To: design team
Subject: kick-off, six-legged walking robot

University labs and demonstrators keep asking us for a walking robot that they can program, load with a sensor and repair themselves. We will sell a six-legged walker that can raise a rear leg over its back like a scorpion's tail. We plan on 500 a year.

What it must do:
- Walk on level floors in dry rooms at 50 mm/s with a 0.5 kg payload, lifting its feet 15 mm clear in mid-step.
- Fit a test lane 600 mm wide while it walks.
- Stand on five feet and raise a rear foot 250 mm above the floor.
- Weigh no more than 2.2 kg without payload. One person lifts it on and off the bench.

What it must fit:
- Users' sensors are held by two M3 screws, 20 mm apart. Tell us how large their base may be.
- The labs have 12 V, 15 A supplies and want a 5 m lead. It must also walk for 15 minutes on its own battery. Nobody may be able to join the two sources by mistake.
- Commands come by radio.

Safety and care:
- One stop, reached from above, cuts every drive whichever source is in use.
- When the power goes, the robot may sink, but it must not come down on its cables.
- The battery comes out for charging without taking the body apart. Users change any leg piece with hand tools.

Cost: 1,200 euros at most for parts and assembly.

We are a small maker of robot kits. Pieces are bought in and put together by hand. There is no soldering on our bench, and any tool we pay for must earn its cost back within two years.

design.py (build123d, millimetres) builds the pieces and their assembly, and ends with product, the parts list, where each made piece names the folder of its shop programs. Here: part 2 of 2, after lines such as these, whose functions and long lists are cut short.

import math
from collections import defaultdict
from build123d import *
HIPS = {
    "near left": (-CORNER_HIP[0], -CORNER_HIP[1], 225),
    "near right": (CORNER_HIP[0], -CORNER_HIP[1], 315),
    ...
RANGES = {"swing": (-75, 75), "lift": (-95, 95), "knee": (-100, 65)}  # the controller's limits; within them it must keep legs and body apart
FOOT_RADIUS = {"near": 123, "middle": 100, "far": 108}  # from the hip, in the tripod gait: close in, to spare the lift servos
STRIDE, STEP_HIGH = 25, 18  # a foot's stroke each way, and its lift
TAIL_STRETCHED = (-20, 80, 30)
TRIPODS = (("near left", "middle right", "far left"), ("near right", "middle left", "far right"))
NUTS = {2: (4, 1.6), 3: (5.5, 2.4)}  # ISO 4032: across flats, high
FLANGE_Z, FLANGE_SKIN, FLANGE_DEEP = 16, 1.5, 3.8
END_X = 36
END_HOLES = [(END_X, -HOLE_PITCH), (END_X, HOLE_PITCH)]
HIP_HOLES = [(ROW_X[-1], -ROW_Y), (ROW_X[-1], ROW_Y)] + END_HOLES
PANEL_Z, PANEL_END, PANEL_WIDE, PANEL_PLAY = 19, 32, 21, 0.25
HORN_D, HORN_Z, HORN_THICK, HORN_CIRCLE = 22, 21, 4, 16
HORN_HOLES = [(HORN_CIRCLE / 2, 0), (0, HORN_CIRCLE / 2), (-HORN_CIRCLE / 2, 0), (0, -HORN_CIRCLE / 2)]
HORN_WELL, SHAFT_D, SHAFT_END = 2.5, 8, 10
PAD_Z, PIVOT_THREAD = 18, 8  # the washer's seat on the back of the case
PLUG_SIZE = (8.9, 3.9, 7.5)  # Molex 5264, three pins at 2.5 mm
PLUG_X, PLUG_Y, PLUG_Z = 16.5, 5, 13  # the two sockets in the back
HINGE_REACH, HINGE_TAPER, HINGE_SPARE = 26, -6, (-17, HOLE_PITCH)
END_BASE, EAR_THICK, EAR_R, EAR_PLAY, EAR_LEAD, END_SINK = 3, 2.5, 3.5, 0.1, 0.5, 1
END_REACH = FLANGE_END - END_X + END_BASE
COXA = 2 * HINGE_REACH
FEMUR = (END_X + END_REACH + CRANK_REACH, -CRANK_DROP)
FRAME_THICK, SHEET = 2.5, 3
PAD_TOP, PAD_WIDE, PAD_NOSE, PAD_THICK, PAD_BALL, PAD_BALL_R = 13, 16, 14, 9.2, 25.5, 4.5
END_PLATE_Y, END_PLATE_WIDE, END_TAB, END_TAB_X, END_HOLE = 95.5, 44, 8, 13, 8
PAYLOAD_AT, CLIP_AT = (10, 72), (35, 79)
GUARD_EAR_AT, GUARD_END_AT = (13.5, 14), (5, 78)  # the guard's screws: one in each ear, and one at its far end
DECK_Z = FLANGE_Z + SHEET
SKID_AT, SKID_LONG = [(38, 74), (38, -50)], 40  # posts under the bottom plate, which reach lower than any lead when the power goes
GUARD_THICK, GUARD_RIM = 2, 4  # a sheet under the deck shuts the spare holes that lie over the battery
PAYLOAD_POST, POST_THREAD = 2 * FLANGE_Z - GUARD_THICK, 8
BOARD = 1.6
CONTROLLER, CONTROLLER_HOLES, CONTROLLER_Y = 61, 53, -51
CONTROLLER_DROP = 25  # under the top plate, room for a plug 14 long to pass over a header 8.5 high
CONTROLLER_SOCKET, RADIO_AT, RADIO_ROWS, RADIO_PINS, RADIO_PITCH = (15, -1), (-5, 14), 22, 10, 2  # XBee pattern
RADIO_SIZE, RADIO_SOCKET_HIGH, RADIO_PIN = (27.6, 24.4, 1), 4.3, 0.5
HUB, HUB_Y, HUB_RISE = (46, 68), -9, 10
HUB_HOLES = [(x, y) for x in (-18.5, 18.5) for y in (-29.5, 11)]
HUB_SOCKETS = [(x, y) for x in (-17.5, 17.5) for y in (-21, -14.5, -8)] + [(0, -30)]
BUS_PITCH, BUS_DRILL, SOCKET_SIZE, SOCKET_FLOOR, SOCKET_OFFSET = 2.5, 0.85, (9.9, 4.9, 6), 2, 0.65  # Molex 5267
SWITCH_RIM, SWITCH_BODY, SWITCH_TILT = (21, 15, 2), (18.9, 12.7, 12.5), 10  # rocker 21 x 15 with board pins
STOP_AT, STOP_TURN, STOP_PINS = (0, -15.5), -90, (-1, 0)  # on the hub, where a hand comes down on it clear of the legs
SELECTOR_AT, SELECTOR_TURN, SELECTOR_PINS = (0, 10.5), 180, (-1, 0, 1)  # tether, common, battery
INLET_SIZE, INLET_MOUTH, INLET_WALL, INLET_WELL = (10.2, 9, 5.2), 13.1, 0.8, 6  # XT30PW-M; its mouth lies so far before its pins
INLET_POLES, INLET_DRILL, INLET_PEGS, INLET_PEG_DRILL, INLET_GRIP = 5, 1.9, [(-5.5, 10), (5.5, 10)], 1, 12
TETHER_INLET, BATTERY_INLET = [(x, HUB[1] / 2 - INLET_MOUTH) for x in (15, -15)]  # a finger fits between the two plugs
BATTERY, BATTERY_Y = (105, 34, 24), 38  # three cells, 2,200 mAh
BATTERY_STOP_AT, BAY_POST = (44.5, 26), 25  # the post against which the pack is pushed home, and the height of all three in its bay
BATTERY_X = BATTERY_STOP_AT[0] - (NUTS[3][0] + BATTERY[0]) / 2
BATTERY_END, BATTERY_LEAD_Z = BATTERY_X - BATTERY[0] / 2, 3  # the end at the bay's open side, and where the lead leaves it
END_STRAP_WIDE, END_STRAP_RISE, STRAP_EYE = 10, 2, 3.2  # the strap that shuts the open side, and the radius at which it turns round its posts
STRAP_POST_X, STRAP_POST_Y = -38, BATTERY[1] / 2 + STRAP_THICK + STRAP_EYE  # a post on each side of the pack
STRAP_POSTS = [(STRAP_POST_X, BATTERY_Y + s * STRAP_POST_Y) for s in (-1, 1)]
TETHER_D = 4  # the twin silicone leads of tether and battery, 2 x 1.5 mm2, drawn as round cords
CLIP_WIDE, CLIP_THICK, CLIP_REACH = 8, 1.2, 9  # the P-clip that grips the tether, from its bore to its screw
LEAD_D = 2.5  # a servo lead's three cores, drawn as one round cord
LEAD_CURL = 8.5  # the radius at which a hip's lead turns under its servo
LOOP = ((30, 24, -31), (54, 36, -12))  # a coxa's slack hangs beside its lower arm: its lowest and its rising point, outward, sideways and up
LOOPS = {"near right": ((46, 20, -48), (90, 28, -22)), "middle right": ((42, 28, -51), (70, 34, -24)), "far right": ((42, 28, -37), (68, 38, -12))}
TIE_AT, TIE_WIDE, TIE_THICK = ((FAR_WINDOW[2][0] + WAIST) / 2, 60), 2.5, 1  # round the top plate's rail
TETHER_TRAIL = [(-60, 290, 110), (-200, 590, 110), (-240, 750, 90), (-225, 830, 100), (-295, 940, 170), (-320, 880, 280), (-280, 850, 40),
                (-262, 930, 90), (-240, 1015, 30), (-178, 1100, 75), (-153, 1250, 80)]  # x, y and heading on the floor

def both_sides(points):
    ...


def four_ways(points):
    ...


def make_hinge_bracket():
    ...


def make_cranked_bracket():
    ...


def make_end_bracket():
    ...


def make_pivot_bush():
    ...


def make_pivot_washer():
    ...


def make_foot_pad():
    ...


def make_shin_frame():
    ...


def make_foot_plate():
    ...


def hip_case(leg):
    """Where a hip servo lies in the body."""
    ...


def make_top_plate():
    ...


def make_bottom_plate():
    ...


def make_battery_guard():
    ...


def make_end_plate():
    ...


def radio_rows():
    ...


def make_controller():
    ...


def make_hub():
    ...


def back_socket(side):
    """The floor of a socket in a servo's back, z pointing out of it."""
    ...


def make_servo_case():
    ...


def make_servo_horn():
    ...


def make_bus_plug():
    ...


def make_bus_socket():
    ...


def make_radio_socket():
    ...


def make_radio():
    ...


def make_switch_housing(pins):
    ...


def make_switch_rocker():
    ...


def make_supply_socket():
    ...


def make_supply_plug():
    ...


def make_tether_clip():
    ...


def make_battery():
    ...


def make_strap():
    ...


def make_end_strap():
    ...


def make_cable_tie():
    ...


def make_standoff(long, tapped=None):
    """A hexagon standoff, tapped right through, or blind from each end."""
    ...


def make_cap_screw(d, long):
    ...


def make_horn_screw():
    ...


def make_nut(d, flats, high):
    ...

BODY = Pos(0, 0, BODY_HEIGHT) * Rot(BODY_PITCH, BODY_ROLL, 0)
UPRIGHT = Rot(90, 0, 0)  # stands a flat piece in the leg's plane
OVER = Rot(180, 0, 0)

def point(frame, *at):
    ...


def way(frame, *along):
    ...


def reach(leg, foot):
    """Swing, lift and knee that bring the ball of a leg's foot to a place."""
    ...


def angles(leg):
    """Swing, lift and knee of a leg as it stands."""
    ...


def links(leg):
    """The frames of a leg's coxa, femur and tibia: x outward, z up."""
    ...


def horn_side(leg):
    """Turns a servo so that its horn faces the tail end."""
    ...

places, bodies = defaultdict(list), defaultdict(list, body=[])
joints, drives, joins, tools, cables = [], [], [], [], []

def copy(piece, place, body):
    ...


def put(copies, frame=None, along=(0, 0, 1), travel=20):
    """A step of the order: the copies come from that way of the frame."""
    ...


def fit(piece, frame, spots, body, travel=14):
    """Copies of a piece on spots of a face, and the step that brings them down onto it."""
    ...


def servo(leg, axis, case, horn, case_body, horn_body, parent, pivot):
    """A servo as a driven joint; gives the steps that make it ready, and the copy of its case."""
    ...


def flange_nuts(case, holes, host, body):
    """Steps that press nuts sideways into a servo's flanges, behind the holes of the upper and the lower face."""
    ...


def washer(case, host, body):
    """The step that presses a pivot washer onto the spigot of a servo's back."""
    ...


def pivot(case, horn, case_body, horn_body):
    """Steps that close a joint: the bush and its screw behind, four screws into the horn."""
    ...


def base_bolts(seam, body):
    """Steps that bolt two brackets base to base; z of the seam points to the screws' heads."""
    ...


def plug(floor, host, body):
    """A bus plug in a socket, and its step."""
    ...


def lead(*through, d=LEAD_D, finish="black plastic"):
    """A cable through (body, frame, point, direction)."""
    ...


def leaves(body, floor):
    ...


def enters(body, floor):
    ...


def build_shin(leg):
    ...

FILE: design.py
def build_leg(leg):
    """The groups of one leg, from the foot to the coxa, with the leads of its two outer servos."""
    coxa, femur, _ = links(leg)
    hip_link, thigh, shank = (f"{leg} {link}" for link in ("coxa", "femur", "tibia"))
    case, horn = femur * horn_side(leg), coxa * Pos(COXA, 0) * horn_side(leg)
    steps, host = servo(leg, "lift", case, horn, thigh, hip_link, hip_link, way(coxa, 0, -1, 0))
    shin, knee_case, knee_horn, knee_host = build_shin(leg)

    crossed = [put([copy("Hinge bracket", coxa * Pos(COXA, 0) * UPRIGHT, hip_link)]),
               put([copy("Hinge bracket", coxa * Rot(0, 0, 180), hip_link)], coxa, (-1, 0, 0))]
    crossed += base_bolts(coxa * Pos(HINGE_REACH, 0) * Rot(0, -90, 0), hip_link)
    cranked = [put([copy("Cranked bracket", femur * Pos(FEMUR[0], 0, FEMUR[1]) * UPRIGHT, thigh)]),
               put([copy("End bracket", case * Pos(END_X, 0) * Rot(0, 0, 180), thigh)], femur, (-1, 0, 0))]
    cranked += base_bolts(femur * Pos(END_X + END_REACH, 0) * Rot(0, -90, 0), thigh)

    steps += flange_nuts(case, END_HOLES, host, thigh) + [put([f"@{leg} crank"], femur, (1, 0, 0))]
    steps += [fit("Screw M2x6", case * turn * Pos(0, 0, FLANGE_Z + EAR_THICK), END_HOLES, thigh, 9) for turn in (Rot(0, 0, 0), OVER)]
    steps += [put([f"@{leg} shin"], femur, (1, 0, 0), 45)] + pivot(knee_case, knee_horn, shank, thigh)
    steps += [washer(case, host, thigh), put([f"@{leg} cross"], coxa, (-1, 0, 0), 40)] + pivot(case, horn, thigh, hip_link)

    back = -math.copysign(1, HIPS[leg][0])  # the servos' backs face this way of y
    lower, upper, knee = case * back_socket(-back), case * back_socket(back), knee_case * back_socket(-back)  # the cranked arm sweeps over the knee's upper socket
    steps += [plug(lower, host, thigh), plug(upper, host, thigh), plug(knee, knee_host, shank)]
    hip, (low, rising) = BODY * hip_case(leg), [(x, back * y, z) for x, y, z in LOOPS.get(leg, LOOP)]
    curl = (PLUG_X - 3, -back * (PLUG_Y + LEAD_CURL), -PLUG_Z - PLUG_SIZE[2] - LEAD_CURL - 2)
    lead(leaves("body", hip * back_socket(-back)), ("body", hip, curl, (-0.6, -back, -0.4)), (hip_link, coxa, low, (1, back * 0.1, 0)),
         (hip_link, coxa, rising, (0.1, back * 0.35, 1)), enters(thigh, upper))
    lead(leaves(thigh, lower), (thigh, femur, (25, back * 43, -4), (1, back * 0.7, -0.1)), (thigh, femur, (59, back * 43, -22), (1, -back * 0.7, -0.9)), enters(shank, knee))
    return [shin, {"group": f"{leg} cross", "steps": crossed}, {"group": f"{leg} crank", "steps": cranked}, {"group": f"{leg} leg", "steps": steps}]


def build_board(piece, frame, sockets):
    """A board with its bus sockets soldered on."""
    board = copy(piece, frame, "body")
    step = fit("Bus socket", frame * Pos(0, 0, BOARD), sockets, "body", 8)
    joins.extend([socket, board, "solder"] for socket in step["put"])
    return [put([board]), step]


CONTROLLER_AT = BODY * Pos(0, CONTROLLER_Y, FLANGE_Z - CONTROLLER_DROP - BOARD)
HUB_AT = BODY * Pos(0, HUB_Y, DECK_Z + HUB_RISE)


def socket_floor(board, at):
    return board * Pos(*at, BOARD + SOCKET_FLOOR)


def inlet_mouth(at):
    """The mouth of a supply socket on the hub, z pointing out of it."""
    return HUB_AT * Pos(at[0], at[1] + INLET_MOUTH, BOARD + INLET_SIZE[2] / 2) * Rot(-90, 0, 0)


def rocker_switch(piece, joint, at, turn):
    """A rocker switch soldered into the hub, and its step. It rests at either end of its travel."""
    housing = HUB_AT * Pos(*at, BOARD + SWITCH_BODY[2]) * Rot(0, 0, turn)
    pivot, body = housing * Pos(0, 0, 1), f"{piece.lower()} rocker"
    unit = [copy(f"{piece} housing", housing, "body"), copy(f"{piece} rocker", pivot * Rot(0, -SWITCH_TILT, 0), body)]
    joins.append([unit[0], "Hub-1", "solder"])
    joints.append({"name": joint, "type": "hinge", "on": "body", "moves": body, "at": point(pivot, 0, 0),
                   "axis": way(pivot, 0, 1, 0), "range": [0, 2 * SWITCH_TILT], "holds_by": unit})
    return put(unit, HUB_AT)


def build_deck():
    """The top plate with the controller under it and the hub on it."""
    deck, under = BODY * Pos(0, 0, DECK_Z), BODY * Pos(0, 0, FLANGE_Z) * OVER
    controller = build_board("Controller", CONTROLLER_AT, [CONTROLLER_SOCKET])
    rows = fit("Radio socket", CONTROLLER_AT * Pos(0, 0, BOARD), radio_rows(), "body", 8)
    radio = fit("Radio", CONTROLLER_AT * Pos(0, 0, BOARD + RADIO_SOCKET_HIGH), [RADIO_AT], "body", 8)
    joins.extend(join for row in rows["put"] for join in ([row, "Controller-1", "solder"], ["Radio-1", row, "press"]))  # contact springs
    controller += [rows, radio, plug(socket_floor(CONTROLLER_AT, CONTROLLER_SOCKET), controller[1]["put"][0], "body")]
    hub = build_board("Hub", HUB_AT, HUB_SOCKETS)
    for socket, at in (("DC socket", TETHER_INLET), ("Battery socket", BATTERY_INLET)):
        hub.append(fit(socket, HUB_AT * Pos(0, 0, BOARD), [at], "body", 8))
        joins.append([f"{socket}-1", "Hub-1", "solder"])
    hub += [rocker_switch("Switch", "power switch", STOP_AT, STOP_TURN),  # drawn on; its raised end, pressed home, is off
            rocker_switch("Selector", "supply selector", SELECTOR_AT, SELECTOR_TURN)]  # drawn set to the tether

    controller_posts = four_ways([(CONTROLLER_HOLES / 2, CONTROLLER_HOLES / 2)])
    guard, guard_holes = under * Pos(0, 0, GUARD_THICK), both_sides([GUARD_EAR_AT]) + [GUARD_END_AT]
    steps = [put([copy("Top plate", BODY * Pos(0, 0, FLANGE_Z), "body")]), put([copy("Battery guard", guard * OVER, "body")], under),
             fit("Screw M2x8", deck, guard_holes, "body", 11), fit("Nut M2", guard, [(x, -y) for x, y in guard_holes], "body", 6),
             fit("Hub standoff", deck * Pos(0, HUB_Y), HUB_HOLES, "body"), fit("Screw M3x8", under, [(x, -HUB_Y - y) for x, y in HUB_HOLES], "body"),
             fit("Controller standoff", under * Pos(0, -CONTROLLER_Y), controller_posts, "body"),
             fit("Screw M3x10", deck * Pos(0, CONTROLLER_Y), controller_posts, "body"),
             put(["@controller"], under), fit("Screw M3x6", CONTROLLER_AT * OVER, controller_posts, "body"),
             put(["@hub"], deck), fit("Screw M3x6", HUB_AT * Pos(0, 0, BOARD), HUB_HOLES, "body")]
    plugs = [plug(socket_floor(HUB_AT, at), socket, "body") for at, socket in zip(HUB_SOCKETS, hub[1]["put"])]
    return [{"group": "controller", "steps": controller}, {"group": "hub", "steps": hub}, {"group": "deck", "steps": steps}], plugs


def build_supply():
    """The steps that stand the posts on the bottom plate, and those that put in the battery and the tether."""
    floor, under, deck = BODY * Pos(0, 0, -FLANGE_Z), BODY * Pos(0, 0, -DECK_Z) * OVER, BODY * Pos(0, 0, DECK_Z)
    posts = []
    for piece, spots in (("Battery stop", [BATTERY_STOP_AT]), ("Strap post", STRAP_POSTS), ("Payload post", both_sides([PAYLOAD_AT]))):
        posts += [fit(piece, floor, spots, "body"), fit("Screw M3x8", under, [(x, -y) for x, y in spots], "body")]
    skids = both_sides(SKID_AT)
    posts += [fit("Skid", under, [(x, -y) for x, y in skids], "body"), fit("Screw M3x8", floor, skids, "body")]
    pack = copy("Battery", floor * Pos(BATTERY_X, BATTERY_Y), "body")  # with both straps open it slides on the bare plate, in from the side and out to be charged
    straps = copy("Strap", floor * Pos(0, BATTERY_Y), "body"), copy("End strap", floor * Pos(STRAP_POST_X, BATTERY_Y, END_STRAP_RISE), "body")
    supply = [put([pack], BODY, (-1, 0, 0), BATTERY[0])] + [{"put": [strap], "in_place": "tied"} for strap in straps]
    joins.extend([straps[0], held, "tie"] for held in (pack, "Bottom plate-1"))
    joins.extend([straps[1], held, "tie"] for held in (pack, "Strap post-1", "Strap post-2"))
    for source, at in (("Battery", BATTERY_INLET), ("DC", TETHER_INLET)):
        supply.append(fit(f"{source} plug", inlet_mouth(at), [(0, 0)], "body", 8))
        joins.append([f"{source} plug-1", f"{source} socket-1", "press"])  # split contact pins
    clip = deck * Pos(*CLIP_AT)
    supply += [fit("Tether clip", clip, [(0, 0)], "body"), fit("Screw M3x10", clip * Pos(0, 0, 2 * CLIP_THICK), [(0, 0)], "body"),
               fit("Nut M3", clip * Pos(0, 0, -SHEET) * OVER, [(0, 0)], "body", 8)]
    return posts, supply


def build_robot():
    """The whole order of assembly."""
    groups, hips, legs, plugs = [], [], [], []
    for leg in HIPS:
        case, coxa, hip_link = BODY * hip_case(leg), links(leg)[0], f"{leg} coxa"
        horn = coxa * Rot(0, 0, 180)  # its notch points along the leg, and so to the case's nose when the leg is neutral
        steps, host = servo(leg, "swing", case, horn, "body", hip_link, "body", way(BODY, 0, 0, 1))
        steps += flange_nuts(case, HIP_HOLES, host, "body") + [washer(case, host, "body")]
        groups += [{"group": f"{leg} hip", "steps": steps}] + build_leg(leg)
        hips += [put([f"@{leg} hip"], BODY), fit("Screw M2x8", case * OVER * Pos(0, 0, DECK_Z), HIP_HOLES, "body", 11)]
        legs += [put([f"@{leg} leg"], coxa, (1, 0, 0), 45)] + pivot(case, horn, "body", hip_link)
        plugs += [plug(case * back_socket(side), host, "body") for side in (-1, 1)]
    deck, hub_plugs = build_deck()
    posts, supply = build_supply()
    order = [put([copy("Bottom plate", BODY * Pos(0, 0, -DECK_Z), "body")])] + hips + posts
    ends = [copy("End plate", BODY * Pos(0, SHEET / 2 + s * END_PLATE_Y) * UPRIGHT, "body") for s in (-1, 1)]
    order += [put(ends, BODY, travel=40), put(["@deck"], BODY, travel=50)]
    top_holes = [point(hip_case(leg), *hole)[:2] for leg in HIPS for hole in HIP_HOLES]
    order.append(fit("Screw M2x8", BODY * Pos(0, 0, DECK_Z), top_holes, "body", 11))
    tools.append({"on": "Top plate-1", "at": point(BODY, 0, PAYLOAD_AT[1], DECK_Z), "payload_kg": 0.5})
    ties = [copy("Cable tie", BODY * Pos(*at, FLANGE_Z), "body") for at in both_sides([TIE_AT])]
    joins.extend([tie, "Top plate-1", "tie"] for tie in ties)
    return groups + deck + order + legs + plugs + hub_plugs + [{"put": ties, "in_place": "tied"}] + supply


def inside(at, along):
    """A point of a cable's way, in the body."""
    return ("body", BODY, at, along)


def wire_bus():
    """A lead from the hub to each hip, by a window of the deck and up into the servo's back, and one to the controller."""
    down, low, arch = (0, 0, -1), -DECK_Z - 14, DECK_Z + HUB_RISE + 22
    for leg, (x, _, _) in HIPS.items():
        s, row = math.copysign(1, x), leg.split()[0]
        ways = {"near": [((18.5 * s, -43, arch + 1), (0.1 * s, -1, 0)), ((19.5 * s, -56, 21), down), ((31 * s, -56, 9), (s, 0, -0.1)),
                         ((57 * s, -82, 0), (0.45 * s, -1, -0.5))],
                "middle": [((29 * s, -15, arch + 1), (s, 0.8, 0)), ((39 * s, -5, 26), down), ((39 * s, -5, -DECK_Z), down), ((60 * s, -4, low), (s, 0, 0))],
                "far": [((24.5 * s, -8, arch), (0.8 * s, 1, 0)), ((31 * s, 2, 26), down), ((34 * s, 15, 14), (0.15 * s, 1, 0)),
                        ((TIE_AT[0] * s, TIE_AT[1], FLANGE_Z - LEAD_D / 2 - 0.1), (0, 1, 0)), ((35 * s, 80, 7), (-0.4 * s, 1, -0.35)),
                        ((26 * s, 98, 4), (-0.4 * s, 1, -0.25)), ((26 * s, 114, -2), (0.8 * s, 1, -0.6))]}
        socket, case, top = HUB_SOCKETS[3 * (x > 0) + list(ways).index(row)], BODY * hip_case(leg), -PLUG_Z - PLUG_SIZE[2]
        curl = [("body", case, (PLUG_X, -s * (PLUG_Y + 2 * LEAD_CURL), top), down),
                ("body", case, (PLUG_X, -s * (PLUG_Y + LEAD_CURL), top - LEAD_CURL), (0, s, 0))] if row != "middle" else []
        lead(leaves("body", socket_floor(HUB_AT, socket)), *[inside(*p) for p in ways[row]], *curl, enters("body", case * back_socket(-s)))
    lead(leaves("body", socket_floor(HUB_AT, HUB_SOCKETS[-1])), inside((7.5, -45.6, arch), (1, -0.85, 0)), inside((15, -52, 34), down),
         enters("body", socket_floor(CONTROLLER_AT, CONTROLLER_SOCKET)))


def wire_supply():
    """The battery's lead, round the edge of the deck to its plug, and the tether, from its plug through the clip and over the tail."""
    end, grip = BATTERY_END, (0, 0, INLET_GRIP)
    lead(inside((end, BATTERY_Y + 6, BATTERY_LEAD_Z), (-1, 0, 0)), inside((end - 14, BATTERY_Y + 9, 17), (0, 0.2, 1)), inside((end, BATTERY_Y + 14, 31), (1, 0.2, 0)),
         inside((-32, BATTERY_Y + 17, 32), (1, 0, 0.05)), ("body", inlet_mouth(BATTERY_INLET), grip, (0, 0, -1)), d=TETHER_D, finish="black rubber")
    x, z = CLIP_AT[0] - CLIP_REACH, DECK_Z + CLIP_THICK + TETHER_D / 2
    clip = [inside((x, CLIP_AT[1] + s * CLIP_WIDE / 2, z), (0, 1, 0)) for s in (-1, 1)]
    trail = [("body", Pos(), (x, y, TETHER_D / 2), (math.cos(math.radians(a)), math.sin(math.radians(a)), 0)) for x, y, a in TETHER_TRAIL]
    lead(("body", inlet_mouth(TETHER_INLET), grip, (0, 0, 1)), *clip, inside((14, 106, z), (-0.8, 1, -0.1)), inside((-8, 150, -8), (-0.25, 1, -0.9)),
         *trail, d=TETHER_D, finish="black rubber")


def show():
    def move(targets, seconds):
        return {"move": {f"{leg} {axis}": round(to - now, 1) for leg in targets for axis, to, now in zip(RANGES, targets[leg], angles(leg))}, "seconds": seconds}

    def stance(stride, raised=()):
        """The feet move in straight lines along the body, one tripod against the other."""
        targets = {}
        for leg in HIPS:
            x, y, _ = point(hip_case(leg), -FOOT_RADIUS[leg.split()[0]], 0)
            targets[leg] = reach(leg, (x, y + (stride if leg in TRIPODS[0] else -stride), PAD_BALL_R + (STEP_HIGH if leg in raised else 0.5)))
        return targets

    cycle = [stance(0, TRIPODS[0]), stance(-STRIDE), stance(0, TRIPODS[1]), stance(STRIDE)]
    rest = {leg: angles(leg) for leg in HIPS}
    walk = [move(stance(STRIDE), 0.8)] + [move(targets, 0.4) for targets in 2 * cycle]
    return [{"light": True, "seconds": 0.2}] + walk + [move({**rest, "far right": TAIL_STRETCHED}, 1.2), move(rest, 0.8)]


def thread(d, pitch, start, end, male=False):
    return {"male": male, "d": d, "pitch": pitch, "from": start, "to": end}


def standoff(long, material, finish, grams):
    return {"bought": f"hexagon standoff M3 x {long}, female-female, 5.5 across flats, {material}", "material": material, "finish": finish,
            "grams": grams, "threads": [thread(3, 0.5, [0, 0, 0], [0, 0, long])]}


def bought(name, material, finish, grams, **more):
    return {"bought": name, "material": material, "finish": finish, "grams": grams, **more}


if __name__ == "__main__":
    order = build_robot()
    wire_bus()
    wire_supply()

    def copies(name, piece):
        return [place * piece for place in places[name]]

    assembly = Compound(children=[
        *copies("Bottom plate", make_bottom_plate()),  # Bottom plate
        *copies("Top plate", make_top_plate()),  # Top plate
        *copies("End plate", make_end_plate()),  # End plate
        *copies("Servo case", make_servo_case()),  # Servo case
        *copies("Servo horn", make_servo_horn()),  # Servo horn
        *copies("Horn screw", make_horn_screw()),  # Horn screw
        *copies("Hinge bracket", make_hinge_bracket()),  # Hinge bracket
        *copies("Cranked bracket", make_cranked_bracket()),  # Cranked bracket
        *copies("End bracket", make_end_bracket()),  # End bracket
        *copies("Pivot bush", make_pivot_bush()),  # Pivot bush
        *copies("Pivot washer", make_pivot_washer()),  # Pivot washer
        *copies("Shin frame", make_shin_frame()),  # Shin frame
        *copies("Shin spacer", make_standoff(2 * FLANGE_Z)),  # Shin spacer
        *copies("Foot plate", make_foot_plate()),  # Foot plate
        *copies("Foot pad", make_foot_pad()),  # Foot pad
        *copies("Controller", make_controller()),  # Controller
        *copies("Controller standoff", make_standoff(CONTROLLER_DROP)),  # Controller standoff
        *copies("Radio socket", make_radio_socket()),  # Radio socket
        *copies("Radio", make_radio()),  # Radio
        *copies("Hub", make_hub()),  # Hub
        *copies("Hub standoff", make_standoff(HUB_RISE)),  # Hub standoff
        *copies("Bus socket", make_bus_socket()),  # Bus socket
        *copies("Bus plug", make_bus_plug()),  # Bus plug
        *copies("Switch housing", make_switch_housing(STOP_PINS)),  # Switch housing
        *copies("Switch rocker", make_switch_rocker()),  # Switch rocker
        *copies("Selector housing", make_switch_housing(SELECTOR_PINS)),  # Selector housing
        *copies("Selector rocker", make_switch_rocker()),  # Selector rocker
        *copies("DC socket", make_supply_socket()),  # DC socket
        *copies("DC plug", make_supply_plug()),  # DC plug
        *copies("Tether clip", make_tether_clip()),  # Tether clip
        *copies("Battery", make_battery()),  # Battery
        *copies("Battery socket", make_supply_socket()),  # Battery socket
        *copies("Battery plug", make_supply_plug()),  # Battery plug
        *copies("Battery stop", make_standoff(BAY_POST)),  # Battery stop
        *copies("Strap post", make_standoff(BAY_POST)),  # Strap post
        *copies("Strap", make_strap()),  # Strap
        *copies("End strap", make_end_strap()),  # End strap
        *copies("Battery guard", make_battery_guard()),  # Battery guard
        *copies("Payload post", make_standoff(PAYLOAD_POST, POST_THREAD)),  # Payload post
        *copies("Skid", make_standoff(SKID_LONG)),  # Skid
        *copies("Cable tie", make_cable_tie()),  # Cable tie
        *copies("Screw M2x6", make_cap_screw(2, 6)),  # Screw M2x6
        *copies("Screw M2x8", make_cap_screw(2, 8)),  # Screw M2x8
        *copies("Screw M3x6", make_cap_screw(3, 6)),  # Screw M3x6
        *copies("Screw M3x8", make_cap_screw(3, 8)),  # Screw M3x8
        *copies("Screw M3x10", make_cap_screw(3, 10)),  # Screw M3x10
        *copies("Nut M2", make_nut(2, *NUTS[2])),  # Nut M2
        *copies("Nut M3", make_nut(3, *NUTS[3])),  # Nut M3
    ])

    SERVO = "serial bus servo actuator AX-12A, 12 V, 1.5 A stall, 254:1, 1.5 N m, 59 rpm, potentiometer and driver inside"
    STOP = "rectangular rocker switch 21 x 15 with board pins, 1-pole on-off, 16 A at 14 V DC"
    SELECTOR = "rectangular rocker switch 21 x 15 with board pins, 1-pole changeover on-on, 16 A at 14 V DC"
    INLET, INLET_PLUG = "XT30PW-M keyed board socket, 2 poles, 15 A, 30 A peak", "XT30U-F keyed plug with grip sleeve, 2 poles, 15 A, 30 A peak"
    SHEET_BLACK, BRACKET_GREY = "#18191a plastic", "#22242b plastic"
    product = {
        "name": "Six-legged walking robot",
        "yearly": 500,
        "pieces": {
            "Bottom plate": {"folder": "bottom_plate", "material": "acrylic", "finish": SHEET_BLACK},
            "Top plate": {"folder": "top_plate", "material": "acrylic", "finish": SHEET_BLACK},
            "End plate": {"folder": "end_plate", "material": "acrylic", "finish": SHEET_BLACK},
            "Shin frame": {"folder": "shin_frame", "material": "acrylic", "finish": SHEET_BLACK},
            "Foot plate": {"folder": "foot_plate", "material": "acrylic", "finish": SHEET_BLACK},
            "Battery guard": {"folder": "battery_guard", "material": "PC", "finish": SHEET_BLACK},
            "Hinge bracket": {"folder": "hinge_bracket", "material": "PA6-GF30", "finish": BRACKET_GREY},
            "Cranked bracket": {"folder": "cranked_bracket", "material": "PA6-GF30", "finish": BRACKET_GREY},
            "End bracket": {"folder": "end_bracket", "material": "PA6-GF30", "finish": BRACKET_GREY},
            "Pivot bush": {"folder": "pivot_bush", "material": "acetal (POM)", "finish": "black plastic"},
            "Pivot washer": {"folder": "pivot_washer", "material": "acetal (POM)", "finish": "black plastic"},
            "Foot pad": {"folder": "foot_pad", "material": "rubber NR", "finish": "black rubber"},
            "Controller": {"folder": "controller", "material": "FR4", "finish": "#16357a plastic"},
            "Hub": {"folder": "hub", "material": "FR4", "finish": "#17501f plastic"},
            "Servo case": bought(SERVO, "PA6-GF30", "#1b1c1d plastic", 51, threads=[thread(3, 0.5, [0, 0, -PANEL_Z], [0, 0, PIVOT_THREAD - PANEL_Z])]),
            "Servo horn": bought(SERVO, "acetal (POM)", "black plastic", 3, threads=[thread(3, 0.5, [0, 0, HORN_Z - HORN_WELL], [0, 0, SHAFT_END + 1])]
                                 + [thread(2, 0.4, [x, y, HORN_Z], [x, y, HORN_Z - HORN_THICK]) for x, y in HORN_HOLES]),
            "Horn screw": {"bought": "ISO7045 M3x6"},
            "Shin spacer": standoff(2 * FLANGE_Z, "aluminium", "#26272a paint", 1.7),
            "Controller standoff": standoff(CONTROLLER_DROP, "brass", "brass", 4.4),
            "Hub standoff": standoff(HUB_RISE, "aluminium", "#26272a paint", 0.5),
            "Radio socket": bought("pin socket 1 x 10, 2 mm pitch", "PBT-GF30", "black plastic", 0.4),
            "Radio": bought("XBee radio module 2.4 GHz, 3.3 V 50 mA", "FR4", "#1d4fa3 plastic", 3),
            "Bus socket": bought("keyed header, Molex 5267 pattern, 3 pins, 2.5 mm, 3 A", "pa66", "black plastic", 0.3),
            "Bus plug": bought("keyed plug, Molex 5264 pattern, 3 pins, 2.5 mm, 3 A", "pa66", "#3a3a38 plastic", 0.3),
            "Switch housing": bought(STOP, "pa66", "black plastic", 3),
            "Switch rocker": bought(STOP, "pa66", "#701512 plastic", 1),
            "Selector housing": bought(SELECTOR, "pa66", "black plastic", 3),
            "Selector rocker": bought(SELECTOR, "pa66", "black plastic", 1),
            "DC socket": bought(INLET, "pa66", "black plastic", 1.3),
            "DC plug": bought(INLET_PLUG, "pa66", "black plastic", 1.2),
            "Tether clip": bought("nylon P-clip 4 mm, 8 wide, M3, black", "pa6", "black plastic", 0.4),
            "Battery": bought("lithium polymer battery pack 3S 11.1 V 2200 mAh, with 15 A protection board and thermistor", "lithium polymer", "#2c2e31 plastic", 180),
            "Battery socket": bought(INLET, "pa66", "black plastic", 1.3),
            "Battery plug": bought(INLET_PLUG, "pa66", "black plastic", 1.2),
            "Battery stop": standoff(BAY_POST, "nylon PA66", "black plastic", 0.6),  # no metal touches the pack
            "Strap post": standoff(BAY_POST, "nylon PA66", "black plastic", 0.6),
            "Skid": standoff(SKID_LONG, "nylon PA66", "black plastic", 0.9),  # kind to the floor
            "Payload post": {**standoff(PAYLOAD_POST, "aluminium", "#26272a paint", 1.8),
                             "threads": [thread(3, 0.5, [0, 0, z], [0, 0, abs(z - POST_THREAD)]) for z in (0, PAYLOAD_POST)]},
            "Cable tie": bought("black nylon cable tie, 2.5 wide", "pa66", "black plastic", 0.3),
            # The straps hook only onto themselves, outside the bay. Each of the end strap's two laps, 1.7 cm2, holds about 12 N; the pack weighs 1.8 N.
            "Strap": bought("hook-and-loop strap 20 mm", "fabric", "black fabric", 3),
            "End strap": bought("hook-and-loop strap 10 x 200 mm", "fabric", "black fabric", 1),
            # Liquid locker would crack the acrylic, so the screws are bought with a dry patch that locks them without preload.
            #   Those that bear on acrylic are drawn only snug: 100 N, or 13 MPa under an M2 head.
            **{f"Screw {size}": {"bought": f"ISO4762 {size} with nylon locking patch", "finish": "blackened steel"}
               for size in ("M2x6", "M2x8", "M3x6", "M3x8", "M3x10")},
            "Nut M2": {"bought": "ISO4032 M2"},
            "Nut M3": {"bought": "ISO4032 M3"},
        },
        "bodies": dict(bodies),
        "joins": joins,
        "joints": joints,
        "drives": drives,
        "tools": tools,
        # It is parked on its feet, set 70 mm from the hips: without power the knees fold until the cases meet their brackets, at 131 deg,
        #   and the body's middle stays 67 mm above the floor, with every lead hanging clear. With the feet farther out, as in walking,
        #   it comes down on its skids, which end 59 mm below the middle; the lowest lead hangs 52 mm below it. This holds with the body level,
        #   not with the tail end 10.5 deg high as drawn, where the near right leg's lead hangs lower than the near skids.
        "balances": True,  # it walks
        "carries": [{"on": ["Top plate-1"], "newtons": 5}],
        # Rail 12 V, 5.6 A walking and 9.2 A in a fast gait: from a 12 V 15 A supply (not drawn) by the tether, 5 m of 2 x 1.5 mm2, to hub socket J8,
        #   or from the battery (11.1 V, 15 A) to J9, both by XT30 plugs. At 9.2 A the tether loses 1.2 V, and the servos keep over 10 V.
        #   On the hub the selector takes one source, so the two never meet; the 15 A blade fuse follows, and then the on-off power switch,
        #   which is the stop: pressed home, it cuts all drives whichever source is chosen.
        # Rail 5 V, 0.1 A (processor, bus level) and rail 3.3 V, 50 mA (radio): the controller's two regulators, fed by hub socket J7 and its 0.5 A fuse.
        # Each leg: resettable fuse (holds 2 A, trips at 3.5 A) - hub socket J1 to J6 - swing servo - lift servo - knee servo, by the servos' own
        #   leads of 3 x 0.34 mm2 (return, 12 V, data) and 3 A plugs. Every servo holds its own driver, potentiometer and heat cut-out, and draws
        #   0.3 A walking, 1.5 A at stall. A leg with all three stalled (4.5 A) or a pinched lead trips its fuse within seconds. All eighteen
        #   stalled (27 A) are within the XT30's peak, and beyond what either source gives. There are no brakes, fans or other sensors.
        "cables": cables,
        "order": order,
        "show": show(),
        "spec": {"grams": 1950, "volts": 12, "watts": 110, "loads": [{"on": "Foot pad-3", "newtons": 12, "way": [0, 0, 1]}]},
    }
